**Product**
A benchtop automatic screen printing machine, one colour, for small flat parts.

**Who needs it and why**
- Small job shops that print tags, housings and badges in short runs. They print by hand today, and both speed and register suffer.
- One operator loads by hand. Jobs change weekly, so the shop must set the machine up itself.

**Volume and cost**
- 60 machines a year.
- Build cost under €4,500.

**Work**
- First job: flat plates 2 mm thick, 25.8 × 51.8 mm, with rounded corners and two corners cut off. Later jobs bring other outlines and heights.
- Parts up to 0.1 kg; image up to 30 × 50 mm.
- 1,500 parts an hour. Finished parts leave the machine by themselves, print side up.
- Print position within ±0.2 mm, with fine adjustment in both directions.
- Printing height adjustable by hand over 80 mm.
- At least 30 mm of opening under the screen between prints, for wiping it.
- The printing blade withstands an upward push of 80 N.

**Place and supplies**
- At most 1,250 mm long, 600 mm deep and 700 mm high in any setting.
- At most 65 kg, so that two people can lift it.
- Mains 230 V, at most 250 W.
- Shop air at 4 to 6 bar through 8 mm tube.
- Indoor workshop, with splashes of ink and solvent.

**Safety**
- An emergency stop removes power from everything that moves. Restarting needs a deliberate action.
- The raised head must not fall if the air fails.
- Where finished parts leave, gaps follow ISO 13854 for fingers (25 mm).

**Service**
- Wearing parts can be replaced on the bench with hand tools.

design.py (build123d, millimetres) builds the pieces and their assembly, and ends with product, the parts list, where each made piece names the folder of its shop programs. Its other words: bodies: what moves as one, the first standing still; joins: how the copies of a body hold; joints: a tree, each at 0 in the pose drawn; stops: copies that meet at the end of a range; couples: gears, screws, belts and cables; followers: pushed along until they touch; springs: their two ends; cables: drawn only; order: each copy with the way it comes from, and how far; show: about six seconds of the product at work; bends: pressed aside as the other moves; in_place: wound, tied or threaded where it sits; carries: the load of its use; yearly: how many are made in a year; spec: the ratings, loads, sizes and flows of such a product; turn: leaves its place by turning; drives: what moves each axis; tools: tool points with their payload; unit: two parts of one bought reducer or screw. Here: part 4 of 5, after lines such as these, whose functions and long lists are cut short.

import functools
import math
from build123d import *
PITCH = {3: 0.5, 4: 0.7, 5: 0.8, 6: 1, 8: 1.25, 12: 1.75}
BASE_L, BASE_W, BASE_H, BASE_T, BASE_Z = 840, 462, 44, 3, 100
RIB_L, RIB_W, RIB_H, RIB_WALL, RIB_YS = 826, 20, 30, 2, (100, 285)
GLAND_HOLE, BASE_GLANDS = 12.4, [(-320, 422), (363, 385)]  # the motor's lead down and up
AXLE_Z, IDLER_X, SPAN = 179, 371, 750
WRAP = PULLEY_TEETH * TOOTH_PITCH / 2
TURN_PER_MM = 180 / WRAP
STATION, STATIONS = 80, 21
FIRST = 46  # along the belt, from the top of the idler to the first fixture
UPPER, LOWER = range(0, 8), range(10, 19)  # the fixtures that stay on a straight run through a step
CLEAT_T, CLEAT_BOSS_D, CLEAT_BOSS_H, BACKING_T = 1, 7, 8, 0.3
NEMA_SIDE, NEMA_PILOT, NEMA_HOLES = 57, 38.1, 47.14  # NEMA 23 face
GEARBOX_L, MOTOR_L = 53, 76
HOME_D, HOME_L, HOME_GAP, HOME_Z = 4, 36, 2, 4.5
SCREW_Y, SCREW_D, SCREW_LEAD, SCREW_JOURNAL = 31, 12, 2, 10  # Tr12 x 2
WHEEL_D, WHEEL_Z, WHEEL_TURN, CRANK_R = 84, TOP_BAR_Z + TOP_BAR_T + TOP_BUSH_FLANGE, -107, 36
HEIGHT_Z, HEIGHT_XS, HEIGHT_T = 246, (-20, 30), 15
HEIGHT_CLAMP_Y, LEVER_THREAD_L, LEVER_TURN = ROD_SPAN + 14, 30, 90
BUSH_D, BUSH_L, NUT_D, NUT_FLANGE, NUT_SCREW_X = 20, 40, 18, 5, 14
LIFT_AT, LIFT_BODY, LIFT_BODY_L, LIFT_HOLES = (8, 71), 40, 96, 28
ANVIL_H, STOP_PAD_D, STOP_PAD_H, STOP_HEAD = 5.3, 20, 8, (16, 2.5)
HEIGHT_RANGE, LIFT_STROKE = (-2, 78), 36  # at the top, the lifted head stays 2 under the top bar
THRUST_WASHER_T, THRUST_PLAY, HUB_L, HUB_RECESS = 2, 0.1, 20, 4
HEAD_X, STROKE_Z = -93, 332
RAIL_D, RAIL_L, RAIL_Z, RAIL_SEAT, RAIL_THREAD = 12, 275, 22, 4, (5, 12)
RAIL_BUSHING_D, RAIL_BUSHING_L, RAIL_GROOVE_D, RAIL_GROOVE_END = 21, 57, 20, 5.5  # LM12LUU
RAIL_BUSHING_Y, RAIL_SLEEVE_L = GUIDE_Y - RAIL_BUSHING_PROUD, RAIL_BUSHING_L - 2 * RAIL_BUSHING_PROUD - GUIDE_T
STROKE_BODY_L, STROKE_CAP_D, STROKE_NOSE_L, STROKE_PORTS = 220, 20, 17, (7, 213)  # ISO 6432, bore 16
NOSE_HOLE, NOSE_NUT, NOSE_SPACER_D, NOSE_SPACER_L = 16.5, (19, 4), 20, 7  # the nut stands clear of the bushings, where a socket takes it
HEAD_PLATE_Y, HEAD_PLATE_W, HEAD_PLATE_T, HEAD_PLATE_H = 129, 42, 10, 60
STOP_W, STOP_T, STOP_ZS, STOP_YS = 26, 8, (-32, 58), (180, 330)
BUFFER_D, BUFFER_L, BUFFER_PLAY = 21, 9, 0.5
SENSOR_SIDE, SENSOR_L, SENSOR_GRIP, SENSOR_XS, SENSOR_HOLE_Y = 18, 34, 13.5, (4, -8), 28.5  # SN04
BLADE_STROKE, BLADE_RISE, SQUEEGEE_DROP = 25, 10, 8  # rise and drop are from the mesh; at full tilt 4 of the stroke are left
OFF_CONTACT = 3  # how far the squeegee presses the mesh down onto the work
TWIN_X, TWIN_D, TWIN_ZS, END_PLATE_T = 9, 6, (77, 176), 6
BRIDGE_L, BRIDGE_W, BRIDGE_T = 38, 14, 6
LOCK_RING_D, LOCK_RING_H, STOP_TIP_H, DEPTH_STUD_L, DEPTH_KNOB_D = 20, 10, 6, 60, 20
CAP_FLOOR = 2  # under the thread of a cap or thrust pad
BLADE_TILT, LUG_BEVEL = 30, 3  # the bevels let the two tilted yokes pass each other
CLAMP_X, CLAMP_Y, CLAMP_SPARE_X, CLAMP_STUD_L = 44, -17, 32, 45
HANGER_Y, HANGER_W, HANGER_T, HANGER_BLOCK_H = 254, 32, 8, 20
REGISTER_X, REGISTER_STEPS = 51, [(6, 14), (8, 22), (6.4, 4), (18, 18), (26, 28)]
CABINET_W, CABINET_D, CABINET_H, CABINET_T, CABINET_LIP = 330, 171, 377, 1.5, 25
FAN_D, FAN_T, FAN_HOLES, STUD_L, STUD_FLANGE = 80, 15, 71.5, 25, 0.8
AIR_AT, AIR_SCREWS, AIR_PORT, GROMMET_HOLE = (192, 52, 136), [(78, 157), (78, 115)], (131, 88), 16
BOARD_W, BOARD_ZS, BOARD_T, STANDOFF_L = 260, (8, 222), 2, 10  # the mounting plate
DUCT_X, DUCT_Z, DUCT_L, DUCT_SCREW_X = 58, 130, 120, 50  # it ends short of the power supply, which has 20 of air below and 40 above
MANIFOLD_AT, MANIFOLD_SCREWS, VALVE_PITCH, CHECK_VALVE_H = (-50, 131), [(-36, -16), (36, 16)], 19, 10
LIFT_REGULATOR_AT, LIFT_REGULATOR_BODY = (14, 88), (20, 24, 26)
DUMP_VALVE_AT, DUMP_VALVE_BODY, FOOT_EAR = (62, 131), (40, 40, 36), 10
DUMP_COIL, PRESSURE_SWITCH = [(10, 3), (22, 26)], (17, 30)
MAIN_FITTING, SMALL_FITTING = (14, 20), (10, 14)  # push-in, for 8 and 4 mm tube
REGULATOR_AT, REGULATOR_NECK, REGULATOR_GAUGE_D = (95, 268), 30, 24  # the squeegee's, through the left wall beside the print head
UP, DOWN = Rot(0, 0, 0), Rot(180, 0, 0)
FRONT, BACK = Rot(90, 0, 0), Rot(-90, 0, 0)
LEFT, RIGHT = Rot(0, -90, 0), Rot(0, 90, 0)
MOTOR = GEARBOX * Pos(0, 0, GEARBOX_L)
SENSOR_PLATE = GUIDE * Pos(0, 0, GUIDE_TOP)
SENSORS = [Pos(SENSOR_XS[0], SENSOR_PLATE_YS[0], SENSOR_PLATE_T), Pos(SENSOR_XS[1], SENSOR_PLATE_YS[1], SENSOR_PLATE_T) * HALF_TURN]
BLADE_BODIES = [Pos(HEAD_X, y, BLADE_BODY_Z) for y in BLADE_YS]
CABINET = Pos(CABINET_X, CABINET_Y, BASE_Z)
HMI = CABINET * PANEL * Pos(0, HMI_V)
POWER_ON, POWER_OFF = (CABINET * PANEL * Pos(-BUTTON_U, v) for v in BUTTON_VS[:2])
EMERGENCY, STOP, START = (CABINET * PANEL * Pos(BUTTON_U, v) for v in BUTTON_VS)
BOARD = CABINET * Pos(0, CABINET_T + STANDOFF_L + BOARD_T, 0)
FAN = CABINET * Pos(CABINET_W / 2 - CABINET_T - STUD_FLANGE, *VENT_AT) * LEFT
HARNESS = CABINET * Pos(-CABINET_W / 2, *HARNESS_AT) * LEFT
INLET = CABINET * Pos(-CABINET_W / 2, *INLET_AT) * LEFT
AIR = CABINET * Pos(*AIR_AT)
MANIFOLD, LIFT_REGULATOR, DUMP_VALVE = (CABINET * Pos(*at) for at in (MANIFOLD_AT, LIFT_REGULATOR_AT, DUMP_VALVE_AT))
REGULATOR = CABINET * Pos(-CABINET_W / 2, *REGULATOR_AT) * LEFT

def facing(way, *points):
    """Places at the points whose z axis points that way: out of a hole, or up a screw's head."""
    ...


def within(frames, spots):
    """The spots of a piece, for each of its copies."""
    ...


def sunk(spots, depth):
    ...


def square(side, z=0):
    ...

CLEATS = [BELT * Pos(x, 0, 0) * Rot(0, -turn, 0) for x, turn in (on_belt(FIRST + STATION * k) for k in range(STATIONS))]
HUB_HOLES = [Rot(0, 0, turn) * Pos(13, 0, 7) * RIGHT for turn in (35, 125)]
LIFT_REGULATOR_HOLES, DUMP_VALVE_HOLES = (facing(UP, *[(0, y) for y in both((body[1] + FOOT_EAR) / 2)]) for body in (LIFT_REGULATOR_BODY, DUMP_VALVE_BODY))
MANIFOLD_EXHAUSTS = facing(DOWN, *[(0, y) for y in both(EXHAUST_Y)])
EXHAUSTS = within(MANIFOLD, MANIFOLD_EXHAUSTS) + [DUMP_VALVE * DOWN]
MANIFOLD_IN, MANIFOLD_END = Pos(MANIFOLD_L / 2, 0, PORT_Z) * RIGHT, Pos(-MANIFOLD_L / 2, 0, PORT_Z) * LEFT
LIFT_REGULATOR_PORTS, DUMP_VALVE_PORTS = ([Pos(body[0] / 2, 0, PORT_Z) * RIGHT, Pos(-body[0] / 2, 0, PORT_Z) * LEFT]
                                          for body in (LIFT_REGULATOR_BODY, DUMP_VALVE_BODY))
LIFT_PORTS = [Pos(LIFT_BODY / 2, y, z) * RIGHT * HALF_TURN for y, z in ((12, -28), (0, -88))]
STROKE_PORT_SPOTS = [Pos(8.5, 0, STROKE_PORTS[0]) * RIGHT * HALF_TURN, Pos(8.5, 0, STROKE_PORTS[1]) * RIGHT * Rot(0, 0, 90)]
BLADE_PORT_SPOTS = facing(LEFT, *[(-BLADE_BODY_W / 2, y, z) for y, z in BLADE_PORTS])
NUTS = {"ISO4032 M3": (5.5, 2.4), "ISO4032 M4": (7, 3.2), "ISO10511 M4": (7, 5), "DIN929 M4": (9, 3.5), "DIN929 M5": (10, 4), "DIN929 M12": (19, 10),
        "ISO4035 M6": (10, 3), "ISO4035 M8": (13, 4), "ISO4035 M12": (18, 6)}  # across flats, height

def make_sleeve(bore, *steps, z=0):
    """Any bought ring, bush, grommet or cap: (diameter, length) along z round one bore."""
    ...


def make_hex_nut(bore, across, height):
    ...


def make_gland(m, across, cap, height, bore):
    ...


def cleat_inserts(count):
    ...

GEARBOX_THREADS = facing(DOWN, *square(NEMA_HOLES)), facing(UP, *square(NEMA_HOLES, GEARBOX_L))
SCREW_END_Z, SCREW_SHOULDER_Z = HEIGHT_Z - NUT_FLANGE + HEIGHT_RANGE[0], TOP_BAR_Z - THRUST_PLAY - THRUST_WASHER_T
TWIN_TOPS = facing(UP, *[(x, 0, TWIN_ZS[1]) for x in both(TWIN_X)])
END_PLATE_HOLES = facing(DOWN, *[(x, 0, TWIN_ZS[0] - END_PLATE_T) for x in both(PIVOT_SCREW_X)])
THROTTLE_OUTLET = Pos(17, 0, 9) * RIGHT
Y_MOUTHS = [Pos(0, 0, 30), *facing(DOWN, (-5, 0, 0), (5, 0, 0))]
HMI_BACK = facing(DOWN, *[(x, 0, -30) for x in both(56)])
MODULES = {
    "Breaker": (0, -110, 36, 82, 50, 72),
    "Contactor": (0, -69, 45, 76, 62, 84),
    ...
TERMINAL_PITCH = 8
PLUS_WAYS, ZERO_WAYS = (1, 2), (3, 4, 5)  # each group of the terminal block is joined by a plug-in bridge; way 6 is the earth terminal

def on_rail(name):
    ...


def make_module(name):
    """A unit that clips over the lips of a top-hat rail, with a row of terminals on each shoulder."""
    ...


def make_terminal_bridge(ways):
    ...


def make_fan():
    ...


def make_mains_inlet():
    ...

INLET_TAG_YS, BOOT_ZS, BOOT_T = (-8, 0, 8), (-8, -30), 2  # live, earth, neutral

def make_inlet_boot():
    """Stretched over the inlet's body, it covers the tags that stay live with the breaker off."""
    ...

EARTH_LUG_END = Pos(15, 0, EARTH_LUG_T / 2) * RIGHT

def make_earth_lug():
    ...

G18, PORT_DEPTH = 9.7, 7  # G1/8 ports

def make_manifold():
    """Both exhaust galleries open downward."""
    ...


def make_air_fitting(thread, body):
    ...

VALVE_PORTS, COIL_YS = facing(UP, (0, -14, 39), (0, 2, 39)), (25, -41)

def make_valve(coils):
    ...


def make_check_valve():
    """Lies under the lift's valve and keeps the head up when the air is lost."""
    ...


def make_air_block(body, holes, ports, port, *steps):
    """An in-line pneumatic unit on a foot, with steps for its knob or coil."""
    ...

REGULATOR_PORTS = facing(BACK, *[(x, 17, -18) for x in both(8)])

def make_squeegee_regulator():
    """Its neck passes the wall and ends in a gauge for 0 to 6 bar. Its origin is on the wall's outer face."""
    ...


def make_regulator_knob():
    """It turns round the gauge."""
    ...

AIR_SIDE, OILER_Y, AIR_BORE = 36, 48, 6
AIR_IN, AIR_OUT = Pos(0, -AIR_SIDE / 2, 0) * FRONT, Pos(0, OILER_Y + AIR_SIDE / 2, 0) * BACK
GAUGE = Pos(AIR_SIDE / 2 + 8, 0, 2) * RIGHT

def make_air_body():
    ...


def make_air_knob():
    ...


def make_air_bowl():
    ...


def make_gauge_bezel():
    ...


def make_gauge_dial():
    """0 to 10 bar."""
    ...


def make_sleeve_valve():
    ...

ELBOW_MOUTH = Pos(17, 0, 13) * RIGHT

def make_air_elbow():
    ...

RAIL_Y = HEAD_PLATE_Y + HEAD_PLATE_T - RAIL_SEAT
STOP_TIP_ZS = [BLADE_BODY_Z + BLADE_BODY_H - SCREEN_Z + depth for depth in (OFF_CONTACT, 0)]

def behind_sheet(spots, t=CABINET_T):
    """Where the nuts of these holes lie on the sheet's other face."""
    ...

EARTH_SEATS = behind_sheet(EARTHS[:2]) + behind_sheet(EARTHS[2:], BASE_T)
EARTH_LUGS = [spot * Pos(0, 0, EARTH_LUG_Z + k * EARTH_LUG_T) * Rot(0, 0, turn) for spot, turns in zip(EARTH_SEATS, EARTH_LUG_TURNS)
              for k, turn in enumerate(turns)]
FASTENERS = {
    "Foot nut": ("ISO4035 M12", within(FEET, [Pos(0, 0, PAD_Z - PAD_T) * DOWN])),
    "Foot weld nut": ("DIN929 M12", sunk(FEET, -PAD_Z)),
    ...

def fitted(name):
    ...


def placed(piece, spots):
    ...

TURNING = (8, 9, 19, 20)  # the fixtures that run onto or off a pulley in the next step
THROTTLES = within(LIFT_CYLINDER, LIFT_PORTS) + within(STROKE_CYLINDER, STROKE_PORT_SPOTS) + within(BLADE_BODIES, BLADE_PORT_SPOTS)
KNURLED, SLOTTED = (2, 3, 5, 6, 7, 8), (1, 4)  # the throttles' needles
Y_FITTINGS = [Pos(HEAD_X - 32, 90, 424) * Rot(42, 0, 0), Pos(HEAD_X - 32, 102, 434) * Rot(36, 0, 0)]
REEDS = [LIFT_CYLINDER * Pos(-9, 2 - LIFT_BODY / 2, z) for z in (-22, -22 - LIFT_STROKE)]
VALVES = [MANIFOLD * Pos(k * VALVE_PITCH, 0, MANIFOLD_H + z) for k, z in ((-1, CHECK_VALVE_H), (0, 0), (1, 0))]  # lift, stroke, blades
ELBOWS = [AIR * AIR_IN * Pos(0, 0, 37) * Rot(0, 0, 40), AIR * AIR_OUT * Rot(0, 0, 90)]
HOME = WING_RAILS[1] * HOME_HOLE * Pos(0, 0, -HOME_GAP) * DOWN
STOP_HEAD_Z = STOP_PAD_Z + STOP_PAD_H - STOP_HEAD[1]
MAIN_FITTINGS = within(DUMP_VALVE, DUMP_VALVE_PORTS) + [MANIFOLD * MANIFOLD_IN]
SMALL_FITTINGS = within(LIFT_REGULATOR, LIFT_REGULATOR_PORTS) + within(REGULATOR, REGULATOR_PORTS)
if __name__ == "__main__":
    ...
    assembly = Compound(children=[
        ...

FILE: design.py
        on_rail("Terminal block") * make_terminal_bridge(PLUS_WAYS),  # Plus bridge-1
        on_rail("Terminal block") * make_terminal_bridge(ZERO_WAYS),  # Zero bridge-1
        on_rail("Fuse block") * make_module("Fuse block"),  # Fuse block-1
        on_rail("Power supply") * make_module("Power supply"),  # Power supply-1
        on_rail("Stepper driver") * make_module("Stepper driver"),  # Stepper driver-1
        *placed(make_sleeve(4.3, (8, 0.5)), EARTH_SEATS),  # Earth washer
        *placed(make_earth_lug(), EARTH_LUGS),  # Earth lug
        FAN * make_fan(),  # Fan-1
        INLET * make_mains_inlet(),  # Mains inlet-1
        INLET * make_inlet_boot(),  # Inlet boot-1
        HARNESS * make_gland(25, 29, 31, 28, 15),  # Harness gland-1
        behind_sheet([HARNESS])[0] * make_hex_nut(25, 30, 5),  # Harness gland nut-1
        CABINET * Pos(CABINET_W / 2, *AIR_PORT) * RIGHT * make_sleeve(9, (21, 2), (GROMMET_HOLE, CABINET_T), (21, 2), z=-CABINET_T - 2),  # Air grommet-1
        MANIFOLD * make_manifold(),  # Manifold-1
        VALVES[0] * Pos(0, 0, -CHECK_VALVE_H) * make_check_valve(),  # Check valve-1
        *placed(make_valve(1), VALVES[::2]),  # Solenoid valve
        VALVES[1] * make_valve(2),  # Stroke valve-1
        MANIFOLD * MANIFOLD_END * make_air_fitting(G18, PRESSURE_SWITCH),  # Pressure switch-1
        LIFT_REGULATOR * make_air_block(LIFT_REGULATOR_BODY, LIFT_REGULATOR_HOLES, LIFT_REGULATOR_PORTS, 5, (14, 8), (18, 18)),  # Lift regulator-1
        DUMP_VALVE * make_air_block(DUMP_VALVE_BODY, DUMP_VALVE_HOLES, [*DUMP_VALVE_PORTS, DOWN], G18, *DUMP_COIL),  # Dump valve-1
        *placed(make_sleeve(0, (G18, 5), (12, 24), z=-5), EXHAUSTS),  # Silencer
        *placed(make_air_fitting(G18, MAIN_FITTING), MAIN_FITTINGS),  # Main fitting
        *placed(make_air_fitting(5, SMALL_FITTING), SMALL_FITTINGS),  # Small fitting
        REGULATOR * make_squeegee_regulator(),  # Squeegee regulator-1
        REGULATOR * make_regulator_knob(),  # Regulator knob-1
        REGULATOR * make_hex_nut(REGULATOR_NECK, 36, 6),  # Regulator nut-1
        AIR * make_air_body(),  # Air unit body-1
        AIR * make_air_knob(),  # Air unit knob-1
        AIR * Pos(0, 0, -34) * make_sleeve(0, (20, 18)),  # Filter element-1
        AIR * Pos(0, OILER_Y, 22) * make_sleeve(0, (15, 16)),  # Oiler dome-1
        AIR * Pos(0, OILER_Y, 38) * make_sleeve(0, (17, 8)),  # Oiler cap-1
        *placed(make_air_bowl(), [AIR, AIR * Pos(0, OILER_Y)]),  # Air unit bowl
        AIR * GAUGE * make_sleeve(0, (36, 13)),  # Gauge case-1
        AIR * GAUGE * make_gauge_bezel(),  # Gauge bezel-1
        AIR * GAUGE * make_gauge_dial(),  # Gauge dial-1
        AIR * make_sleeve(0, (4, 8), (9, 6), z=-78),  # Drain cock-1
        AIR * AIR_IN * make_sleeve_valve(),  # Sleeve valve-1
        *placed(make_air_elbow(), ELBOWS),  # Air elbow
        *placed(make_sleeve(8.2, (15, 3)), within(ELBOWS, [ELBOW_MOUTH])),  # Air elbow collar

        *fitted("Foot nut"),  # Foot nut
        *fitted("Foot weld nut"),  # Foot weld nut
        *fitted("Cabinet weld nut"),  # Cabinet weld nut
        *fitted("Valve weld nut"),  # Valve weld nut
        *fitted("Bracket screw"),  # Bracket screw
        *fitted("Plate screw"),  # Plate screw
        *fitted("Beam screw"),  # Beam screw
        *fitted("Beam dowel"),  # Beam dowel
        *fitted("Arm dowel"),  # Arm dowel
        *fitted("Guide dowel"),  # Guide dowel
        *fitted("Wing rail screw"),  # Wing rail screw
        *fitted("Home sensor screw"),  # Home sensor screw
        *fitted("Wheel end screw"),  # Wheel end screw
        *fitted("Bed screw"),  # Bed screw
        *fitted("Wear strip screw"),  # Wear strip screw
        *fitted("Drive arm screw"),  # Drive arm screw
        *fitted("Idler arm screw"),  # Idler arm screw
        *fitted("Rear jack screw"),  # Rear jack screw
        *fitted("Front jack screw"),  # Front jack screw
        *fitted("Flange screw"),  # Flange screw
        *fitted("Cheek screw"),  # Cheek screw
        *fitted("Motor plate screw"),  # Motor plate screw
        *fitted("Gearbox screw"),  # Gearbox screw
        *fitted("Motor screw"),  # Motor screw
        *fitted("Fixture screw"),  # Fixture screw
        *fitted("Deck screw"),  # Deck screw
        *fitted("Guard screw"),  # Guard screw
        *fitted("Side screw"),  # Side screw
        *fitted("Tray screw"),  # Tray screw
        *fitted("Column dowel"),  # Column dowel
        *fitted("Column screw"),  # Column screw
        *fitted("Foot clamp screw"),  # Foot clamp screw
        *fitted("Top bar screw"),  # Top bar screw
        *fitted("Hub screw"),  # Hub screw
        *fitted("Lead nut screw"),  # Lead nut screw
        *fitted("Lift cylinder screw"),  # Lift cylinder screw
        *fitted("Anvil screw"),  # Anvil screw
        *fitted("Lift rod nut"),  # Lift rod nut
        *fitted("Down stop nut"),  # Down stop nut
        *fitted("Guide screw"),  # Guide screw
        *fitted("Sensor plate screw"),  # Sensor plate screw
        *fitted("Sensor screw"),  # Sensor screw
        *fitted("Hanger screw"),  # Hanger screw
        *fitted("Hanger block screw"),  # Hanger block screw
        *fitted("Register screw"),  # Register screw
        *fitted("Channel screw"),  # Channel screw
        *fitted("Clamp nut"),  # Clamp nut
        *fitted("Traverse rod screw"),  # Traverse rod screw
        *fitted("Rod end screw"),  # Rod end screw
        *fitted("Stroke rod nut"),  # Stroke rod nut
        *fitted("Stop screw"),  # Stop screw
        *fitted("Blade cylinder screw"),  # Blade cylinder screw
        *fitted("Bridge screw"),  # Bridge screw
        *fitted("Pivot bar screw"),  # Pivot bar screw
        *fitted("Pivot pin"),  # Pivot pin
        *fitted("Lug screw"),  # Lug screw
        *fitted("Level screw"),  # Level screw
        *fitted("Jaw screw"),  # Jaw screw
        *fitted("Flood blade screw"),  # Flood blade screw
        *fitted("Cabinet screw"),  # Cabinet screw
        *fitted("Mounting plate screw"),  # Mounting plate screw
        *fitted("Rail screw"),  # Rail screw
        *fitted("Rail nut"),  # Rail nut
        *fitted("Fan nut"),  # Fan nut
        *fitted("Valve screw"),  # Valve screw
        *fitted("Panel clip screw"),  # Panel clip screw
        *fitted("Inlet screw"),  # Inlet screw
        *fitted("Inlet nut"),  # Inlet nut
        *fitted("Earth screw"),  # Earth screw
        *fitted("Earth nut"),  # Earth nut
        *fitted("Earth lock nut"),  # Earth lock nut
        *fitted("Air unit screw"),  # Air unit screw
        *fitted("Air unit nut"),  # Air unit nut
        *fitted("Frame leaf screw"),  # Frame leaf screw
        *fitted("Frame leaf nut"),  # Frame leaf nut
        *fitted("Door leaf screw"),  # Door leaf screw
        *fitted("Door leaf nut"),  # Door leaf nut
    ])


# ================================================================ Tubes and wires
def via(body, at, way):
    return [body, list(at), list(Vector(way).normalized())]


def leaving(body, spot, out=0):
    return via(body, (spot * Pos(0, 0, out)).position, spot.z_axis.direction)


def entering(body, spot, out=0):
    return leaving(body, spot * Pos(0, 0, out) * DOWN)


def cable(d, colour, *through):
    return {"d": d, "finish": f"{colour} plastic", "through": list(through)}


def rounded(d, *corners):
    """The way of a lead on the frame that is dressed round these corners, at three and a half diameters' radius."""
    points = [Vector(corner) for corner in corners]
    ways = [(b - a).normalized() for a, b in zip(points, points[1:])]
    through = [via("frame", points[0], ways[0])]
    for corner, a, b in zip(points[1:], ways, ways[1:]):
        reach = 3.5 * d * math.tan(math.radians(a.get_angle(b)) / 2)
        through += [via("frame", corner - a * reach, a), via("frame", corner + b * reach, b)]
    return [*through, via("frame", points[-1], ways[-1])]


# Each module's terminals by their place from the left: on its upper shoulder, or on the lower one if negative
TERMINALS = {
    "Breaker": {"L in": 1, "N in": 4, "L out": -1, "N out": -4},
    "Power supply": {"L": 4, "N": 6, "+24 a": 10, "+24 b": 11, "0 V a": 12, "0 V b": 13},
    "Fuse block": {"control in": -1, "control out": 1, "motor in": -2, "motor out": 2, "valves in": -3, "valves out": 3},
    "Terminal block": {**{f"{rail} {side} {way}": sign * way for rail, ways in (("+24", PLUS_WAYS), ("0 V", ZERO_WAYS)) for way in ways
                          for side, sign in (("top", 1), ("bottom", -1))}, "earth top": 6, "earth bottom": -6},
    "Contactor": {"A1": 1, "A2": -1, "hold in": 2, "hold out": -2, "motor in": 3, "motor out": -3, "valves in": 4, "valves out": -4,
                  "report in": 5, "report out": -5},
    "PLC": {"head down": 1, "head up": 2, "stroke rear": 3, "stroke front": 4, "contactor": 5, "pressure": 6, "home": 8, "stop": 9, "start": 10,
            "RS-485": 12, "valves +24": -1, "lift": -2, "print": -3, "flood": -4, "blades": -5, "air on": -6, "step": -7, "direction": -8,
            "pulse return": -9, "0 V": -11, "+24": -12},
    "Stepper driver": {"+24": 1, "0 V": 2, "step": 7, "direction": 8, "pulse return": 9, "motor": 14},
}


def terminal(name, label):
    width, height, shoulder = MODULES[name][2:5]
    k, count = TERMINALS[name][label], width // TERMINAL_PITCH
    return on_rail(name) * Pos(TERMINAL_PITCH * (abs(k) - (count + 1) / 2), shoulder - 2, math.copysign(height / 2 - 7, k)) * BACK


def contact(button, side):
    return button * Pos(8 * side, 0, -48) * DOWN


def loom(d, colour, start, end, lane):
    """Out of one terminal to its own lane behind the modules, across, and into the other."""
    y = LOOM_Y + LOOM_PITCH * lane
    a, b = (spot.position + spot.z_axis.direction * ((y - spot.position.Y) / spot.z_axis.direction.Y) for spot in (start, end))
    knee = [(b.X, y, a.Z)] if min(abs(a.X - b.X), abs(a.Z - b.Z)) > 9 * d else []
    return cable(d, colour, *rounded(d, start.position, a, *knee, b, end.position))


def ducted(colour, start, end, lane):
    """Between the two rails; beyond the power supply it lies in the wire duct."""
    y, z = BOARD.position.Y + 8 + 5 * (lane // 5), BASE_Z + DUCT_Z + 3 * (lane % 5 - 2)
    a, b = ([p, (p.X, p.Y + 12, p.Z), (p.X, p.Y + 12, z), (p.X, y, z)] for p in (start.position, end.position))
    return cable(WIRE, colour, *rounded(WIRE, *a, *b[::-1]))


def to_terminal(d, end, *corners):
    """From these corners on, level with the last of them until behind the terminal."""
    x, _, z = end.position
    return rounded(d, *corners, (x, corners[-1][1], corners[-1][2]), (x, corners[-1][1], z), end.position)


WIRE, LEAD, TUBE, MAIN_TUBE, MOTOR_LEAD = 2, 3, 4, 8, 5
LOOM_Y, LOOM_PITCH = 392, 3

# The spiral wrap: one branch from the blades, one from the lift cylinder, and their trunk into the cabinet.
# The gland alone grips it. It hangs free, and its belly on the base is the slack for height, lift and stroke.
BLADE_WRAP = [via("blade carriage", (-153, 70, 441), (0, 2, -2)), via("blade carriage", (-140, 164, 405), (2, 5, 0)),
              via("head", (-66, 243, 406), (2, 9, -4)),
              via("head", (-58, 358, 340), (1, 9, -3)), via("head", (-44, 415, 323), (4, 9, -4))]
LIFT_WRAP = [via("height carriage", (-84, 402, 262), (3, 2, 9)), via("height carriage", (-48, 426, 300), (8, 5, -1))]
TRUNK = [via("head", (-24, 425, 240), (-3, -3, -8)), via("height carriage", (-56, 406, 160), (-1, -2, -9)), via("frame", (-10, 386, 110), (9, -1, 0)),
         entering("frame", HARNESS, 29), entering("frame", HARNESS, -10)]
TRUNK_END = TRUNK[-1][1]

OUTLETS = [leaving(body, spot * THROTTLE_OUTLET) for body, spot in zip(["height carriage"] * 2 + ["head"] * 2 + ["blade carriage"] * 4, THROTTLES)]
WORK_PORTS = [entering("frame", port) for port in within(VALVES, VALVE_PORTS)]
OVER_PORTS = [via("frame", (x - 22, y, z + 22), (1, 0, 0)) for _, (x, y, z), _ in WORK_PORTS]
DUMP_IN, DUMP_OUT, MANIFOLD_FEED = sunk(MAIN_FITTINGS, -MAIN_FITTING[1])
LIFT_AIR_IN, LIFT_AIR_OUT, SQUEEGEE_AIR_IN, SQUEEGEE_AIR_OUT = sunk(SMALL_FITTINGS, -SMALL_FITTING[1])
Y_STEMS = [[leaving("blade carriage", fitting * Y_MOUTHS[0]), via("blade carriage", at, way)]
           for fitting, at, way in zip(Y_FITTINGS, [(-139, 60, 455), (-139, 69, 463)], [(-9, -1, -1), (-7, -4, -4)])]

TUBES = [
    cable(8, "#dfe1ea", *BLADE_WRAP, TRUNK[0]), cable(9, "#c4c7d0", *LIFT_WRAP, TRUNK[0]), cable(14, "#dfe1ea", *TRUNK),
    cable(MAIN_TUBE, "black", leaving("frame", ELBOWS[1] * ELBOW_MOUTH), entering("frame", CABINET * Pos(CABINET_W / 2, *AIR_PORT) * RIGHT),
          entering("frame", DUMP_IN)),
    cable(MAIN_TUBE, "black", leaving("frame", DUMP_OUT), entering("frame", MANIFOLD_FEED)),
    # The lift's upper port, which lowers the head, is fed through the lift regulator.
    cable(TUBE, "black", OUTLETS[0], *LIFT_WRAP, *TRUNK, entering("frame", LIFT_AIR_OUT, 64), entering("frame", LIFT_AIR_OUT)),
    cable(TUBE, "black", leaving("frame", LIFT_AIR_IN), via("frame", (316, 380, 142), (0, 0, 1)), via("frame", (222, 404, 204), (-9, 1, 0)),
          WORK_PORTS[0]),
    cable(TUBE, "black", OUTLETS[1], *LIFT_WRAP, *TRUNK, OVER_PORTS[1], WORK_PORTS[1]),
    cable(TUBE, "black", OUTLETS[2], *BLADE_WRAP[3:], *TRUNK, OVER_PORTS[2], WORK_PORTS[2]),
    cable(TUBE, "black", OUTLETS[3], *TRUNK, OVER_PORTS[3], WORK_PORTS[3]),
    cable(TUBE, "black", *Y_STEMS[0], *BLADE_WRAP, *TRUNK, OVER_PORTS[4], WORK_PORTS[4]),
    cable(TUBE, "black", *Y_STEMS[1], *BLADE_WRAP, *TRUNK, via("frame", (170, 432, 290), (0, 0, 1)), via("frame", (130, 436, 384), (-9, 0, -1)),
          entering("frame", SQUEEGEE_AIR_OUT)),
    cable(TUBE, "black", leaving("frame", SQUEEGEE_AIR_IN), via("frame", (128, 436, 352), (9, 0, -4)), via("frame", (200, 436, 240), (3, -1, -9)),
          WORK_PORTS[5]),
    # The blades are plumbed in opposition: each Y feeds the top of one cylinder and the bottom of the other.
    *[cable(TUBE, "black", OUTLETS[n], entering("blade carriage", Y_FITTINGS[k] * Y_MOUTHS[mouth]))
      for n, k, mouth in ((4, 0, 1), (7, 0, 2), (5, 1, 2), (6, 1, 1))],
]

INLET_TAGS = [(INLET * Pos(0, y, -20)).position for y in INLET_TAG_YS]
EARTH_TAGS = within(EARTH_LUGS, [EARTH_LUG_END])  # three on the wall, then door and base
UNDER_BASE = BASE_Z - BASE_T - RIB_H - MOTOR_LEAD
MOTOR_SOCKET = (MOTOR * Pos(NEMA_SIDE / 2 + 7, 0, MOTOR_L - 7)).position
COILS = {name: (VALVES[n] * Pos(0, COIL_YS[k], 32)).position for name, n, k in (("lift", 0, 0), ("print", 1, 0), ("flood", 1, 1), ("blades", 2, 0))}
COILS["air on"] = (DUMP_VALVE * Pos(0, 0, DUMP_VALVE_BODY[2] + sum(length for _, length in DUMP_COIL))).position
HMI_DATA, HMI_PLUS, HMI_ZERO = (HMI * Pos(x, -25, -30) * DOWN for x in (-20, 18, 23))
SENSOR_LOOPS = [[via("head", (-62, 305, 372), (3, 8, -4))], [via("head", (-100, 258, 393), (4, -2, 8)), via("head", (-63, 280, 386), (1, 8, -5))]]
FAN_PLUS, FAN_ZERO = ((FAN * Pos(FAN_D / 2, y, 10)).position for y in (9, 13))
PRESSURE_TAIL = [(MANIFOLD * MANIFOLD_END * Pos(0, 0, PRESSURE_SWITCH[1] + z)).position for z in (0, 18)]
HOME_TAIL = [(HOME * Pos(0, 0, HOME_L + z)).position for z in (0, 95)]


def rising(d, colour, level, end, *corners):
    """From a coil, switch or fan low in the cabinet, up to this level and on to its terminal."""
    return cable(d, colour, *to_terminal(d, end, *corners, (corners[-1].X, corners[-1].Y, BASE_Z + level)))


def from_trunk(end, lane):
    x, y, z = TRUNK_END
    return to_terminal(LEAD, end, TRUNK_END, (x + 37 + 4 * lane, y, z), (x + 37 + 4 * lane, y, BASE_Z + 278 - 4 * lane))[1:]


WIRES = [
    # 230 V and earth
    *[cable(WIRE, colour, *rounded(WIRE, tag, (end.position.X, tag.Y, tag.Z), (end.position.X, tag.Y - 30, end.position.Z), end.position))
      for colour, tag, end in (("brown", INLET_TAGS[0], terminal("Breaker", "L in")), ("blue", INLET_TAGS[2], terminal("Breaker", "N in")))],
    ducted("brown", terminal("Breaker", "L out"), terminal("Power supply", "L"), 0),
    ducted("blue", terminal("Breaker", "N out"), terminal("Power supply", "N"), 1),
    cable(WIRE, "#9cc81e", *[via("frame", INLET_TAGS[1] + at, way) for at, way in (
        ((0, 0, 0), (1, 0, 0)), ((11, 0, 0), (1, 0, 0)), ((22, 0, -11), (0, 0, -1)), ((8, 0, -23), (-1, 0, 0)))], entering("frame", EARTH_TAGS[0])),
    cable(WIRE, "#9cc81e", leaving("frame", EARTH_TAGS[2]), via("frame", (102, 390, 232), (1, 1, -5)), via("frame", (130, 410, 120), (1, 0, -9)),
          entering("frame", EARTH_TAGS[4])),
    cable(WIRE, "#9cc81e", leaving("frame", EARTH_TAGS[1]), via("frame", (116, 396, 268), (9, 1, -1)), via("frame", (338, 425, 270), (1, 0, 0)),
          entering("frame", terminal("Terminal block", "earth bottom"))),
    cable(WIRE, "#9cc81e", leaving("frame", terminal("Terminal block", "earth top")), via("frame", (392, 425, 322), (0, 4, 9)),
          via("door", (372, 446, 340), (-9, 4, 0)), entering("door", EARTH_TAGS[3])),
    # 24 V to the three fuses, and 0 V
    ducted("red", terminal("Power supply", "+24 a"), terminal("Fuse block", "control in"), 2),
    ducted("red", terminal("Power supply", "+24 b"), terminal("Fuse block", "motor in"), 3),
    ducted("red", terminal("Fuse block", "control in"), terminal("Fuse block", "valves in"), 4),
    ducted("black", terminal("Power supply", "0 V b"), terminal("Terminal block", "0 V bottom 3"), 5),
    # Control, always on
    loom(WIRE, "red", terminal("Fuse block", "control out"), terminal("Terminal block", "+24 top 1"), 0),
    ducted("red", terminal("Terminal block", "+24 bottom 2"), terminal("PLC", "+24"), 6),
    ducted("black", terminal("Terminal block", "0 V bottom 4"), terminal("PLC", "0 V"), 7),
    loom(WIRE, "red", HMI_PLUS, terminal("Terminal block", "+24 top 2"), 1), loom(WIRE, "black", HMI_ZERO, terminal("Terminal block", "0 V top 3"), 2),
    loom(LEAD, "grey", HMI_DATA, terminal("PLC", "RS-485"), 3),
    rising(WIRE, "red", 160, terminal("Terminal block", "+24 bottom 1"), FAN_PLUS),
    rising(WIRE, "black", 164, terminal("Terminal block", "0 V top 4"), FAN_ZERO),
    # The stop circuit: emergency stop, power off and power on in a row with the contactor's coil, which holds itself
    loom(WIRE, "red", terminal("Terminal block", "+24 top 2"), contact(EMERGENCY, 1), 4),
    loom(WIRE, "red", contact(EMERGENCY, -1), contact(POWER_OFF, 1), 3), loom(WIRE, "red", contact(POWER_OFF, -1), contact(POWER_ON, -1), 0),
    loom(WIRE, "red", contact(POWER_ON, 1), terminal("Contactor", "A1"), 4),
    loom(WIRE, "red", contact(POWER_OFF, -1), terminal("Contactor", "hold in"), 5),

    loom(WIRE, "red", terminal("Contactor", "hold out"), terminal("Contactor", "A1"), 6),
    ducted("black", terminal("Contactor", "A2"), terminal("Terminal block", "0 V bottom 5"), 8),
    # Motor and valves, each through its fuse and its pole of the contactor; the last pole reports to the PLC
    loom(WIRE, "red", terminal("Fuse block", "motor out"), terminal("Contactor", "motor in"), 7),
    ducted("red", terminal("Contactor", "motor out"), terminal("Stepper driver", "+24"), 9),
    ducted("black", terminal("Stepper driver", "0 V"), terminal("Power supply", "0 V a"), 10),
    loom(WIRE, "red", terminal("Fuse block", "valves out"), terminal("Contactor", "valves in"), 8),
    ducted("red", terminal("Contactor", "valves out"), terminal("PLC", "valves +24"), 11),
    loom(WIRE, "grey", terminal("PLC", "contactor"), terminal("Contactor", "report in"), 1),
    loom(WIRE, "black", terminal("Contactor", "report out"), terminal("Terminal block", "0 V top 5"), 11),
    # Outputs
    *[rising(LEAD, "black", 136 - 4 * n, terminal("PLC", name), coil) for n, (name, coil) in enumerate(COILS.items())],
    *[ducted("grey", terminal("PLC", name), terminal("Stepper driver", name), 12 + n) for n, name in enumerate(("step", "direction", "pulse return"))],
    cable(MOTOR_LEAD, "black", *rounded(MOTOR_LEAD, MOTOR_SOCKET, (*BASE_GLANDS[0], AXLE_Z), *[(*at, UNDER_BASE) for at in BASE_GLANDS],
                                        (*BASE_GLANDS[1], terminal("Stepper driver", "motor").position.Z), terminal("Stepper driver", "motor").position)),
    # Inputs
    loom(LEAD, "grey", contact(START, 0), terminal("PLC", "start"), 9), loom(LEAD, "grey", contact(STOP, 0), terminal("PLC", "stop"), 10),
    rising(LEAD, "black", 112, terminal("PLC", "pressure"), *PRESSURE_TAIL),
    cable(LEAD, "black", *rounded(LEAD, *HOME_TAIL, (HOME_TAIL[1].X, HOME_TAIL[1].Y, BASE_Z + LEAD), (-60, 340, BASE_Z + LEAD)), *TRUNK[2:],
          *from_trunk(terminal("PLC", "home"), 4)),
    *[cable(LEAD, "black", leaving("height carriage", reed * Pos(0, -2, -7) * FRONT), via("height carriage", (-124, 354, 169), (5, 0, -9)),
            via("height carriage", (-100, 362, 153), (9, 2, 0)), via("height carriage", (-66, 380, 150), (9, 3, -4)), *TRUNK[2:],
            *from_trunk(terminal("PLC", name), n)) for n, (reed, name) in enumerate(zip(REEDS, ("head up", "head down")))],
    *[cable(LEAD, "black", leaving("head", SENSOR_PLATE * sensor * Pos(0, SENSOR_L, 8) * BACK), *SENSOR_LOOPS[n], *BLADE_WRAP[3:], *TRUNK,
            *from_trunk(terminal("PLC", name), 2 + n)) for n, (sensor, name) in enumerate(zip(SENSORS, ("stroke rear", "stroke front")))],
]


# ================================================================ The product
def copies(name, *numbers):
    return [f"{name}-{n}" for n in numbers or (1,)]


def first(name, count):
    return copies(name, *range(1, count + 1))


def pairs(*names):
    return [copy for name in names for copy in first(name, 2)]


def every(*names):
    """All copies of these fasteners."""
    return [copy for name in names for copy in first(name, len(FASTENERS[name][1]))]


def one(*names, n=1):
    return [f"{name}-{n}" for name in names]


def made(material, finish, *names):
    return {name: {"folder": name.lower().replace(" ", "_"), "material": material, "finish": finish} for name in names}


def threads(spots, d, depth, pitch=None, male=False):
    return [{"male": male, "d": d, "pitch": pitch or PITCH[d], "from": list(spot.position), "to": list(end.position)}
            for spot, end in zip(spots, sunk(spots, depth))]


def unit(bought, **parts):
    """The pieces of one bought unit: finish, material, grams or None, and their threads."""
    return {name.replace("_", " "): {"bought": bought, "finish": finish, "material": material, **({"grams": grams} if grams else {}),
                                     **({"threads": sum(cut, [])} if cut else {})}
            for name, (finish, material, grams, *cut) in parts.items()}


def weld_nut(code, paint):
    """Plain steel, painted with its sheet."""
    return {"bought": f"weld nut {code}", "finish": paint, "material": STEEL, "threads": threads([DOWN], int(code.partition("M")[2]), NUTS[code][1])}


def put(names, way=None, travel=40):
    return {"put": names, "from": list(way.z_axis.direction), "travel": travel} if way else {"put": names}


def drive_in(name, *numbers, travel=None):
    """The step for a fastener's copies, or for some of them, along their axis."""
    code, spots = FASTENERS[name]
    length = float(code.partition("x")[2] or 0)
    return put(copies(name, *numbers) if numbers else every(name), spots[numbers[0] - 1 if numbers else 0], travel or length + 12)


def through_door(step, aside=0):
    """The same step for a piece that is brought into the cabinet from behind."""
    moves = [[step["travel"] * k for k in step["from"]], [aside, 0, 0], [0, CABINET_D, 0]]
    return {"put": step["put"], "path": [move for move in moves if any(move)]}


def group(name, steps, way, travel):
    return [{"group": name, "steps": steps}, put(["@" + name], way, travel)]


def nests(numbers):
    return [copy for k in numbers for copy in copies("Fixture", k + 1) + copies("Fixture screw", 2 * k + 1, 2 * k + 2)]


def bearing(n):
    return one("Bearing inner", "Bearing outer", n=n)


def throttles(*numbers):
    needles = dict(zip(KNURLED + SLOTTED, first("Throttle needle", len(KNURLED)) + first("Throttle screw", len(SLOTTED))))
    return [copy for n in numbers for copy in (*one("Throttle", "Throttle collar", n=n), needles[n])]


def earth_steps(n, *lugs):
    on_stud = one("Earth washer", "Earth nut", n=n) + [f"Earth lug-{k}" for k in lugs] + copies("Earth lock nut", n)
    steps = [put([copy], EARTH_SEATS[n - 1], 15) for copy in on_stud]
    return [drive_in("Earth screw", n), *(steps if n == 2 else [through_door(step, 30) for step in steps])]


def blade_slide(n):
    singles = one("Blade rods", "Blade end plate", "Bridge", "Lock ring", "Pivot bar", n=n)
    return singles + [copy for name in ("Bridge screw", "Pivot bar screw", "Pivot pin") for copy in copies(name, 2 * n - 1, 2 * n)]


def blade_yoke(n):
    return one("Blade yoke", "Blade holder", "Level screw", n=n) + copies("Lug screw", 2 * n - 1, 2 * n)


def blade_steps(n, blade):
    pair = (2 * n - 1, 2 * n)
    return [
        put(one("Blade cylinder", "Blade rods", "Blade end plate", n=n)),
        put(copies("Pivot bar", n), DOWN), drive_in("Pivot bar screw", *pair),
        put(copies("Blade yoke", n), DOWN), drive_in("Pivot pin", pair[0]), drive_in("Pivot pin", pair[1]), drive_in("Lug screw", *pair),
        put(copies("Blade holder", n), DOWN), drive_in("Level screw", n), *blade,
        put(copies("Bridge", n), UP), drive_in("Bridge screw", *pair),
        put(copies("Depth cap", n), FRONT),
        *group(f"depth screw {n}", [put(one("Depth knob", "Depth stud", n=n)), put(copies("Lock ring", n), DOWN)], UP, 40),
        put(throttles(3 + 2 * n), LEFT), put(throttles(4 + 2 * n), LEFT),
    ]


ALUMINIUM, STEEL, STAINLESS, SHAFT, PLASTIC = "aluminium 6061-T6", "mild steel S235", "stainless steel 304", "steel C45", "PA6"
GREEN, IVORY, SATIN, BLACK, BLUE, YELLOW = "#62c414 paint", "#efede2 paint", "aluminium", "black plastic", "#1450e0 plastic", "#d6cc14 plastic"
BELT_NAME = "timing belt 60 T10/1680, steel-corded polyurethane, with 21 welded cleats and M3 inserts"
AIR_UNIT = "filter-regulator and lubricator G1/4, with metal bowls, nylon dome, gauge and bracket"
BLACK_SCREWS = ("Fixture screw", "Rear jack screw", "Front jack screw", "Blade cylinder screw", "Top bar screw", "Column screw", "Beam screw",
                "Bridge screw")
WELD_NUTS = {"Foot weld nut": GREEN, "Cabinet weld nut": GREEN, "Valve weld nut": GREEN, "Frame leaf nut": IVORY}
G14, G18_THREAD = {"d": 13.2, "pitch": 1.337}, {"d": G18, "pitch": 0.907}
G18_STUD = threads([UP], depth=5, male=True, **G18_THREAD)

PIECES = {
    **made(STEEL, GREEN, "Base", "Foot pad", "Base rib", "Tapped strip", "Column pad"),
    **made(ALUMINIUM, SATIN, "Bracket", "Back plate", "Cross beam", "Belt bed", "Drive arm", "Idler arm", "Drive pulley", "Idler pulley",
           "Motor cheek", "Motor plate", "Column foot", "Top bar", "Height plate", "Lift block", "Guide block", "Head plate", "Deck bearer",
           "Nip guard", "Wing rail", "Bushing sleeve", "Front stop", "Rear stop", "Lock ring", "Pivot bar", "Blade yoke", "Blade holder", "Squeegee jaw",
           "Hanger plate", "Hanger block", "Clamp tongue", "Screen channel"),
    **made(ALUMINIUM, "black paint", "Bridge"),
    **made(STAINLESS, "stainless steel", "Front deck", "Rear deck", "Side plate", "Tray", "Tray prong", "Tray arm", "Tray bracket", "Idler flange",
           "Sensor plate", "Flood blade"),
    **made("stainless steel 303", "stainless steel", "Register knob", "Stop collar", "Nose spacer"),
    **made("spring steel", "blackened steel", "Return spring"),
    **made(SHAFT, "blackened steel", "Drive shaft", "Idler axle", "Spacer"),
    **made("hardened shaft steel", "chrome", "Column rod", "Traverse rod"),
    **made("steel DC01", IVORY, "Cabinet shell", "Left wall", "Right wall", "Door", "Door stop"),
    **made("galvanised steel DX51D", "zinc steel", "Mounting plate", "Switch target"),
    **made("phenolic laminate", "#a82e16 plastic", "Fixture"),
    **made("HDPE", "white plastic", "Wear strip"),
    **made("TPU", YELLOW, "Lift buffer", "Stroke buffer"),
    **made("TPU", "#0c8a1c plastic", "Squeegee"),
    **made("pine", "pine", "Screen side", "Screen end"),
    **made("fabric", "#1678f5 plastic", "Mesh"),
    **{name: {"bought": code, "finish": "blackened steel" if name in BLACK_SCREWS else "stainless steel"} for name, (code, _) in FASTENERS.items()},
    **{name: weld_nut(FASTENERS[name][0], paint) for name, paint in WELD_NUTS.items()},
    "Base gland": {"bought": "GLAND M12", "finish": BLACK},
    "Jack washer": {"bought": "ISO7089 M6"},
    "Thrust washer": {"bought": "ISO7089 M10"},
    "Bearing inner": {"bought": "BEARING 6202"},
    "Bearing outer": {"bought": "BEARING 6202"},
    **unit("levelling foot M12, 60 mm sole", Foot_sole=("black rubber", PLASTIC, None),
           Foot_stud=("zinc steel", STEEL, None, threads([Pos(0, 0, 80)], 12, 46, male=True))),
    **unit("gland lock nut M12x1.5", Base_gland_nut=(BLACK, PLASTIC, None, threads([DOWN], 12, 4, 1.5))),
    **unit("grommet for a 16 mm hole in 1.5 mm sheet", Air_grommet=("black rubber", "rubber", None)),
    **unit("cable gland M25x1.5, for 13 to 18 mm", Harness_gland=(BLACK, PLASTIC, None, threads([UP], 25, 8, 1.5, True))),
    **unit("gland lock nut M25x1.5", Harness_gland_nut=(BLACK, PLASTIC, None, threads([DOWN], 25, 5, 1.5))),
    **unit("diffuse photoelectric sensor, smooth barrel 4 x 36, 10 mm range, 24 V NPN", Home_sensor=("stainless steel", STAINLESS, None)),
    **unit("parallel key DIN 6885 A 5x5x40", Key=("steel", SHAFT, None)),
    **unit("Oldham coupling with clamp hubs 32 x 35, bores 14, 8 N m", Coupling=("black paint", ALUMINIUM, None)),
    **unit("planetary gearbox NEMA 23, 3:1, 10 N m, with a clamp collar for an 8 mm shaft",
           Gearbox_case=("black paint", STEEL, 620, threads(GEARBOX_THREADS[0], 5, 12), threads(GEARBOX_THREADS[1], 4, 12)),
           Gearbox_output=("steel", SHAFT, 170), Gearbox_input=("steel", SHAFT, 65)),
    **unit("stepper motor NEMA 23, 57 x 76, 1.8 deg, 2 N m, 24 V 3 A", Motor_stator=("#34323c paint", STEEL, 750), Motor_rotor=("steel", SHAFT, 350)),
    **unit(BELT_NAME, Belt=("white plastic", "TPU", None), Belt_cleat=("white plastic", "TPU", None, threads(cleat_inserts(1), 3, CLEAT_BOSS_H)),
           Belt_upper_run=("white plastic", "TPU", None, threads(cleat_inserts(len(UPPER)), 3, CLEAT_BOSS_H)),
           Belt_lower_run=("white plastic", "TPU", None, threads(cleat_inserts(len(LOWER)), 3, CLEAT_BOSS_H))),
    **unit("flanged sintered bronze bush 10 x 14 x 10", Thrust_bush=("bronze", "sintered bronze", None)),
    **unit("sintered bronze bush 16 x 20 x 40", Height_bush=("bronze", "sintered bronze", None)),
    **unit("lead screw Tr12x2 with bronze flange nut",
           Lead_screw=("steel", SHAFT, None, threads([Pos(0, 0, SCREW_SHOULDER_Z - WHEEL_Z)], SCREW_D, SCREW_SHOULDER_Z - SCREW_END_Z, SCREW_LEAD, True),
                       threads([Pos(0, 0, HUB_L)], 5, 12)),
           Lead_nut=("bronze", "phosphor bronze", None, threads([Pos(0, 0, HEIGHT_T)], SCREW_D, HEIGHT_T + NUT_FLANGE, SCREW_LEAD))),
    **unit("spring pin ISO 8752 3 x 18", Stop_collar_pin=("blackened steel", "spring steel", None)),
    **unit("spoked handwheel 84, bore 10, with crank", Handwheel=("chrome", "zinc", None, threads(HUB_HOLES, 5, 8)),
           Crank_grip=(BLACK, "bakelite", None), Crank_bolt=("chrome", STEEL, None)),
    **unit("adjustable clamp lever 45, M6 x 30", Clamp_lever=("black paint", STEEL, 38, threads([UP], 6, LEVER_THREAD_L, male=True))),
    **unit("compact pneumatic cylinder 25 x 65, double acting, magnetic piston, rubber bumpers at both ends",
           Lift_cylinder=(SATIN, ALUMINIUM, 290, threads(facing(UP, *square(LIFT_HOLES)), 5, 14), threads(LIFT_PORTS, 5, 5)),
           Lift_piston=("chrome", SHAFT, 80, threads([Pos(0, 0, 14)], 8, 22, male=True))),
    **unit("reed switch, 24 V, with its clamp screw for a 4 mm cylinder groove", Reed_switch=(BLACK, PLASTIC, None)),
    **unit("linear ball bushing LM16LUU", Lift_bushing=("steel", "bearing steel 100Cr6", 145)),
    **unit("linear ball bushing LM12LUU", Stroke_bushing=("steel", "bearing steel 100Cr6", 75)),
    **unit("external circlip 28 x 1.5", Circlip=("blackened steel", "spring steel", None)),
    **unit("snap ring 21 x 1.2 for an LM12 ball bushing", Snap_ring=("blackened steel", "spring steel", None)),
    **unit("stop bolt M6 x 30 with a polyurethane pad on its flat head",
           Down_stop_stud=("blackened steel", STEEL, None, threads([Pos(0, 0, STOP_HEAD_Z + STOP_HEAD[1] + 30)], 6, 30, male=True)),
           Down_stop_pad=(YELLOW, "TPU", None)),
    **unit("round pneumatic cylinder ISO 6432 16 x 160, double acting",
           Stroke_cylinder=("stainless steel", STAINLESS, 130, threads([UP], 16, STROKE_NOSE_L, 1.5, True), threads(STROKE_PORT_SPOTS, 5, 4.6)),
           Stroke_piston=("chrome", STAINLESS, 40, threads([Pos(0, 0, 17)], 6, 16, male=True))),
    **unit("cylinder nose nut M16x1.5, 19 across flats", Nose_nut=("zinc steel", STEEL, None, threads([DOWN], 16, NOSE_NUT[1], 1.5))),
    **unit("inductive proximity switch SN04-N, 4 mm range, 24 V", Proximity_switch=(BLUE, "ABS", 18)),
    **unit("washer ISO 7093 M5", Rod_end_washer=("zinc steel", STEEL, None), Wheel_end_washer=("zinc steel", STEEL, None)),
    **unit("shoulder screw 5 x 30, M4", Return_screw=("stainless steel", STAINLESS, None, threads([UP], 4, 7, male=True))),
    **unit("twin-rod pneumatic cylinder 10 x 25, through rods, double acting",
           Blade_cylinder=(SATIN, ALUMINIUM, 105, threads(BLADE_PORT_SPOTS, 5, 5)), Blade_rods=("chrome", SHAFT, 45, threads(TWIN_TOPS, 3, 8)),
           Blade_end_plate=("blackened steel", STEEL, None, threads(END_PLATE_HOLES, 3, END_PLATE_T))),
    **unit("star knob 20 with stud M5 x 60", Depth_knob=(BLACK, PLASTIC, None),
           Depth_stud=("stainless steel", STAINLESS, None, threads([UP], 5, DEPTH_STUD_L, male=True))),
    **unit("star knob 30 with stud M6 x 45", Clamp_knob=(BLACK, PLASTIC, None),
           Clamp_stud=("stainless steel", STAINLESS, None, threads([UP], 6, CLAMP_STUD_L, male=True))),
    **unit("nylon cap nut M5", Depth_cap=("white plastic", PLASTIC, None, threads([Pos(0, 0, STOP_TIP_H)], 5, STOP_TIP_H - CAP_FLOOR))),
    **unit("thrust pad 18, M6", Clamp_pad=("chrome", STEEL, None, threads([Pos(0, 0, 8)], 6, 6))),
    **unit("meter-out throttle elbow M5, 4 mm push-in, with knurled or slotted needle", Throttle_screw=("chrome", "brass C360", None),
           Throttle=(BLACK, PLASTIC, None, threads([UP], 5, 4, male=True)), Throttle_needle=("chrome", "brass C360", None),
           Throttle_collar=(BLUE, PLASTIC, None)),
    **unit("push-in Y fitting, 4 mm", Y_fitting=(BLACK, PLASTIC, None), Y_collar=(BLUE, PLASTIC, None)),
    **unit("toothed lock washer DIN 6798 A M4", Earth_washer=("zinc steel", "spring steel", None)),
    **unit("ring lug M4 for 1.5 mm2", Earth_lug=("zinc steel", "copper", None)),
    **unit("weld stud ISO 13918 PT M4 x 25", Weld_stud=("steel", STEEL, None, threads([DOWN], 4, STUD_L - STUD_FLANGE, male=True))),
    **unit("weld standoff M4 x 10", Weld_standoff=(IVORY, STEEL, None, threads([DOWN], 4, STANDOFF_L))),
    **unit("cabinet hinge 40 x 38", Frame_leaf=("black paint", "zinc", None), Door_leaf=("black paint", "zinc", None)),
    **unit("quarter-turn cam lock M16", Lock_barrel=("chrome", "zinc", None, threads([UP], 16, 14, 1, True)), Lock_cam=("zinc steel", STEEL, None),
           Lock_nut=("zinc steel", STEEL, None, threads([DOWN], 16, 4, 1))),
    **unit("4.3 inch touch screen, 24 V 5 W, RS-485", Touch_screen=(BLACK, "ABS", 280, threads(HMI_BACK, 3, 8)),
           Touch_glass=("#777068 plastic", "PC", None)),
    **unit("panel clip of the touch screen", Panel_clip=("zinc steel", STEEL, None)),
    **unit("22 mm push button head", Button_bezel=("chrome", "zinc", 25, threads([UP], 22, 16, 1, True)),
           Green_button=("#12b01e plastic", "PC", None),
           Red_button=("#e01010 plastic", "PC", None), Yellow_button=("#f0b400 plastic", "PC", None), Emergency_stop=("#e8232a plastic", "PC", None),
           Key_barrel=("chrome", "zinc", None)),
    **unit("22 mm switch contact block, 1 NO + 1 NC, 230 V 6 A", Contact_block=(BLACK, PLASTIC, 35, threads([Pos(0, 0, -CABINET_T)], 22, 16, 1))),
    **unit("top-hat rail 35 x 7.5 x 256", DIN_rail=("zinc steel", STEEL, None)),
    **unit("slotted wire duct 20 x 30 x 120", Wire_duct=("grey plastic", "PVC", None)),
    **unit("circuit breaker, 2 poles, C6, 230 V, with rail clip", Breaker=("white plastic", PLASTIC, 210)),
    **unit("contactor, 4 NO, 9 A, coil 24 V DC 3 W, with rail clip", Contactor=("dark grey plastic", PLASTIC, 360)),
    **unit("PLC, 24 V 6 W, 10 three-wire inputs, 8 two-wire transistor outputs with 100 kHz pulses, RS-485, with rail clip",
           PLC=("light grey plastic", "ABS", 320)),
    **unit("three fuse terminals 5 x 20 with slow fuses of 1.6 A, 4 A and 1 A, 24 V, with rail clip", Fuse_block=("dark grey plastic", PLASTIC, 50)),
    **unit("terminal blocks 2.5 mm2, 5 ways and an earth terminal, 24 A, with two plug-in bridges and rail clip",
           Terminal_block=("grey plastic", PLASTIC, 70), Plus_bridge=("red plastic", "copper", None), Zero_bridge=(BLUE, "copper", None)),
    **unit("power supply, 230 V to 24 V 6.25 A, 150 W, with rail clip", Power_supply=("dark grey plastic", "PC", 320)),
    **unit("stepper driver DM542, 24 V 4.2 A, on a rail clip", Stepper_driver=("black paint", ALUMINIUM, 300)),
    **unit("fan 80 x 15, 24 V 2 W", Fan=(BLACK, PLASTIC, 55)),
    **unit("mains inlet IEC C14 with slow 3.15 A fuse, 230 V", Mains_inlet=(BLACK, PLASTIC, 20)),
    **unit("insulating boot for a fused C14 inlet", Inlet_boot=("black rubber", "rubber", None)),
    **unit("valve manifold G1/8 with solenoid valves, 24 V 2.5 W: two 5/2, one of them with pilot check valve, and a 5/3 with closed centre",
           Manifold=(SATIN, ALUMINIUM, 130, threads([MANIFOLD_IN, MANIFOLD_END, *MANIFOLD_EXHAUSTS], depth=PORT_DEPTH, **G18_THREAD)),
           Solenoid_valve=("light grey paint", ALUMINIUM, 110), Stroke_valve=("light grey paint", ALUMINIUM, 150), Check_valve=(SATIN, ALUMINIUM, None)),
    **unit("panel air regulator M5 with gauge in its knob and reverse-flow check valve, 1 to 4 bar",
           Squeegee_regulator=(SATIN, ALUMINIUM, 90, threads(REGULATOR_PORTS, 5, PORT_DEPTH), threads([Pos(0, 0, 10)], REGULATOR_NECK, 10, 1.5, True)),
           Regulator_knob=(BLACK, PLASTIC, None)),
    **unit("panel nut M30x1.5", Regulator_nut=(BLACK, PLASTIC, None, threads([DOWN], REGULATOR_NECK, 6, 1.5))),
    **unit("miniature air regulator M5 with reverse-flow check valve, locked at 1.5 bar",
           Lift_regulator=(SATIN, ALUMINIUM, 55, threads(LIFT_REGULATOR_PORTS, 5, PORT_DEPTH))),
    **unit("air pressure switch G1/8, 24 V, set to 3.5 bar", Pressure_switch=("brass", "brass C360", 40, G18_STUD)),
    **unit("soft-start and dump valve G1/8, 3/2 solenoid, 24 V 3 W",
           Dump_valve=(SATIN, ALUMINIUM, 190, threads([*DUMP_VALVE_PORTS, DOWN], depth=PORT_DEPTH, **G18_THREAD))),
    **unit("silencer G1/8", Silencer=("bronze", "sintered bronze", 12, G18_STUD)),
    **unit("push-in fitting G1/8, 8 mm", Main_fitting=("chrome", "brass C360", 14, G18_STUD)),
    **unit("push-in fitting M5, 4 mm", Small_fitting=("chrome", "brass C360", 4, threads([UP], 5, 5, male=True))),
    **unit(AIR_UNIT, Air_unit_body=("#c9c6b4 paint", ALUMINIUM, 330, threads([AIR_IN, AIR_OUT], depth=10, **G14)),
           Air_unit_knob=(BLACK, PLASTIC, None), Oiler_cap=(BLACK, PLASTIC, None), Oiler_dome=("clear", PLASTIC, None),
           Filter_element=("white plastic", "HDPE", None),
           Air_unit_bowl=(SATIN, ALUMINIUM, None), Gauge_case=("black paint", STEEL, 40), Gauge_bezel=("chrome", STEEL, 15),
           Gauge_dial=("white plastic", "PC", None),
           Drain_cock=("brass", "brass C360", None)),
    **unit("hand sleeve valve G1/4", Sleeve_valve=("#0c5c9c paint", ALUMINIUM, None, threads([UP], depth=8, male=True, **G14),
                                                   threads([Pos(0, 0, 37)], depth=10, **G14))),
    **unit("push-in elbow G1/4, 8 mm", Air_elbow=(BLACK, PLASTIC, None, threads([UP], depth=8, male=True, **G14)),
           Air_elbow_collar=(BLUE, PLASTIC, None)),
}
PIECES["Circlip"]["flexible"] = PIECES["Snap ring"]["flexible"] = True
PIECES["Register knob"]["threads"] = threads([Pos(0, 0, REGISTER_STEPS[0][1]) * DOWN], 8, REGISTER_STEPS[1][1], male=True)
PIECES["Hanger block"]["threads"] = threads(facing(BACK, (REGISTER_X, HANGER_W, -HANGER_BLOCK_H / 2)), 8, 20)
PIECES["Lift block"]["threads"] = threads(facing(DOWN, LIFT_AT), 8, 18)
PIECES["Head plate"]["threads"] = threads([FRONT], 6, HEAD_PLATE_T)
PIECES["Bridge"]["threads"] = threads([DOWN], 5, BRIDGE_T)
PIECES["Lock ring"]["threads"] = threads([DOWN], 5, LOCK_RING_H)

TO_STATION = (IDLER_X - FIRST - HEAD_X) % STATION
BELT_TRAVEL = TO_STATION + STATION
TANGENTS = {"onto drive pulley": SPAN, "off drive pulley": SPAN + WRAP, "onto idler": 2 * SPAN + WRAP, "off idler": 2 * (SPAN + WRAP)}
TO_TANGENT = {name: s - FIRST - STATION * k for (name, s), k in zip(TANGENTS.items(), TURNING)}


def belt_at(travel):
    """The belt's joints once it has run so far."""
    values = {"belt index": travel * TURN_PER_MM}
    for name, reach in TO_TANGENT.items():
        before, beyond = min(travel, reach), max(travel - reach, 0)
        straight, arc = (before, beyond) if name.startswith("onto") else (beyond, before)
        values |= {f"{name}.slide": straight, f"{name}.turn": arc * TURN_PER_MM}
    return values


def belt_steps(start, end, speed):
    marks = [start, *sorted(s for s in TO_TANGENT.values() if start < s < end), end]
    return [{"move": belt_at(b), "seconds": round((b - a) / speed, 2), "steady": True} for a, b in zip(marks, marks[1:])]


def tangent_joint(n, name):
    """A fixture on its cleat, where the belt passes between a straight run and a pulley."""
    end, leading = belt_at(BELT_TRAVEL), f"{name}.slide" if name.startswith("onto") else f"{name}.turn"
    part_way = {"onto": belt_at(BELT_TRAVEL / 3), "off": belt_at(2 * BELT_TRAVEL / 3)}
    part_way["belt"] = part_way[name.split()[0]]
    others = {joint: part_way[joint.split()[0]][joint] for joint in end if not joint.startswith(name)}
    return {"name": name, "type": "turn-slide", "on": "frame", "moves": f"fixture {name}", "at": list(CLEATS[TURNING[n]].position),
            "axis": [-1 if n in (0, 3) else 1, 0, 0], "about": [0, -1, 0],
            "range": {"slide": [0, end[f"{name}.slide"]], "turn": [0, end[f"{name}.turn"]]},
            "after": {**others, leading: end[leading]}, "holds_by": [f"Belt cleat-{n + 1}", "Belt-1"]}


def joint(name, kind, on, moves, at, way, **more):
    return {"name": name, "type": kind, "on": on, "moves": moves, "at": list(at.position), "axis": list(way.z_axis.direction), **more}


HEIGHT_FREE = {"head lift": LIFT_STROKE, "height clamp": LEVER_TURN}

# The stroke ends where a stop's buffer meets the upper ball bushing.
STROKE_AS_SET = (RAIL_BUSHING_Y + RAIL_BUSHING_L + BUFFER_L - STOP_YS[1], RAIL_BUSHING_Y - BUFFER_L - STOP_T - STOP_YS[0])
STROKE_RANGE = (-35, 85)
FULL_FLOOD = STROKE_AS_SET[0] - STROKE_RANGE[0]  # the rear stop goes back so far for the flood blade to cross the whole nest
FRONT_STOP_RANGE = (HEAD_PLATE_Y + HEAD_PLATE_T + 3 - STOP_YS[0], STROKE_AS_SET[1])
REAR_STOP_RANGE = (STROKE_AS_SET[0], RAIL_Y + RAIL_L - STOP_T - STOP_YS[1])

# A depth screw runs from where its cap meets the bridge to where it leaves the blade no stroke.
DEPTH_SCREWS = {"squeegee depth": "squeegee slide", "flood depth": "flood slide"}
DEPTH_TURN = 360 / PITCH[5]
BLADES_UP = {"squeegee": BLADE_RISE - SQUEEGEE_DROP, "flood blade": BLADE_RISE}
BLADES_DOWN = {"squeegee": -SQUEEGEE_DROP - OFF_CONTACT, "flood blade": 0}
BLADE_TRAVELS = [BLADES_UP[name] - BLADES_DOWN[name] for name in BLADES_UP]
DEPTH_RANGES = [[DEPTH_TURN * (z + STOP_TIP_H - TWIN_ZS[1]), DEPTH_TURN * travel] for z, travel in zip(STOP_TIP_ZS, BLADE_TRAVELS)]


def blade_joint(n, name):
    """A tilted blade needs its cylinder's whole stroke, with the depth screw backed off."""
    blade = name.split()[0]
    return joint(name, "slide", "blade carriage", f"{blade} slide", BLADE_BODIES[n], UP, range=[BLADES_UP[name] - BLADE_STROKE, BLADES_UP[name]],
                 after={"head lift": LIFT_STROKE, f"{blade} tilt": BLADE_TILT, f"{blade} depth": DEPTH_TURN * (BLADE_TRAVELS[n] - BLADE_STROKE)})


product = {
    "name": "Benchtop automatic screen printer with indexing fixture belt",
    "yearly": 60,
    "pieces": PIECES,
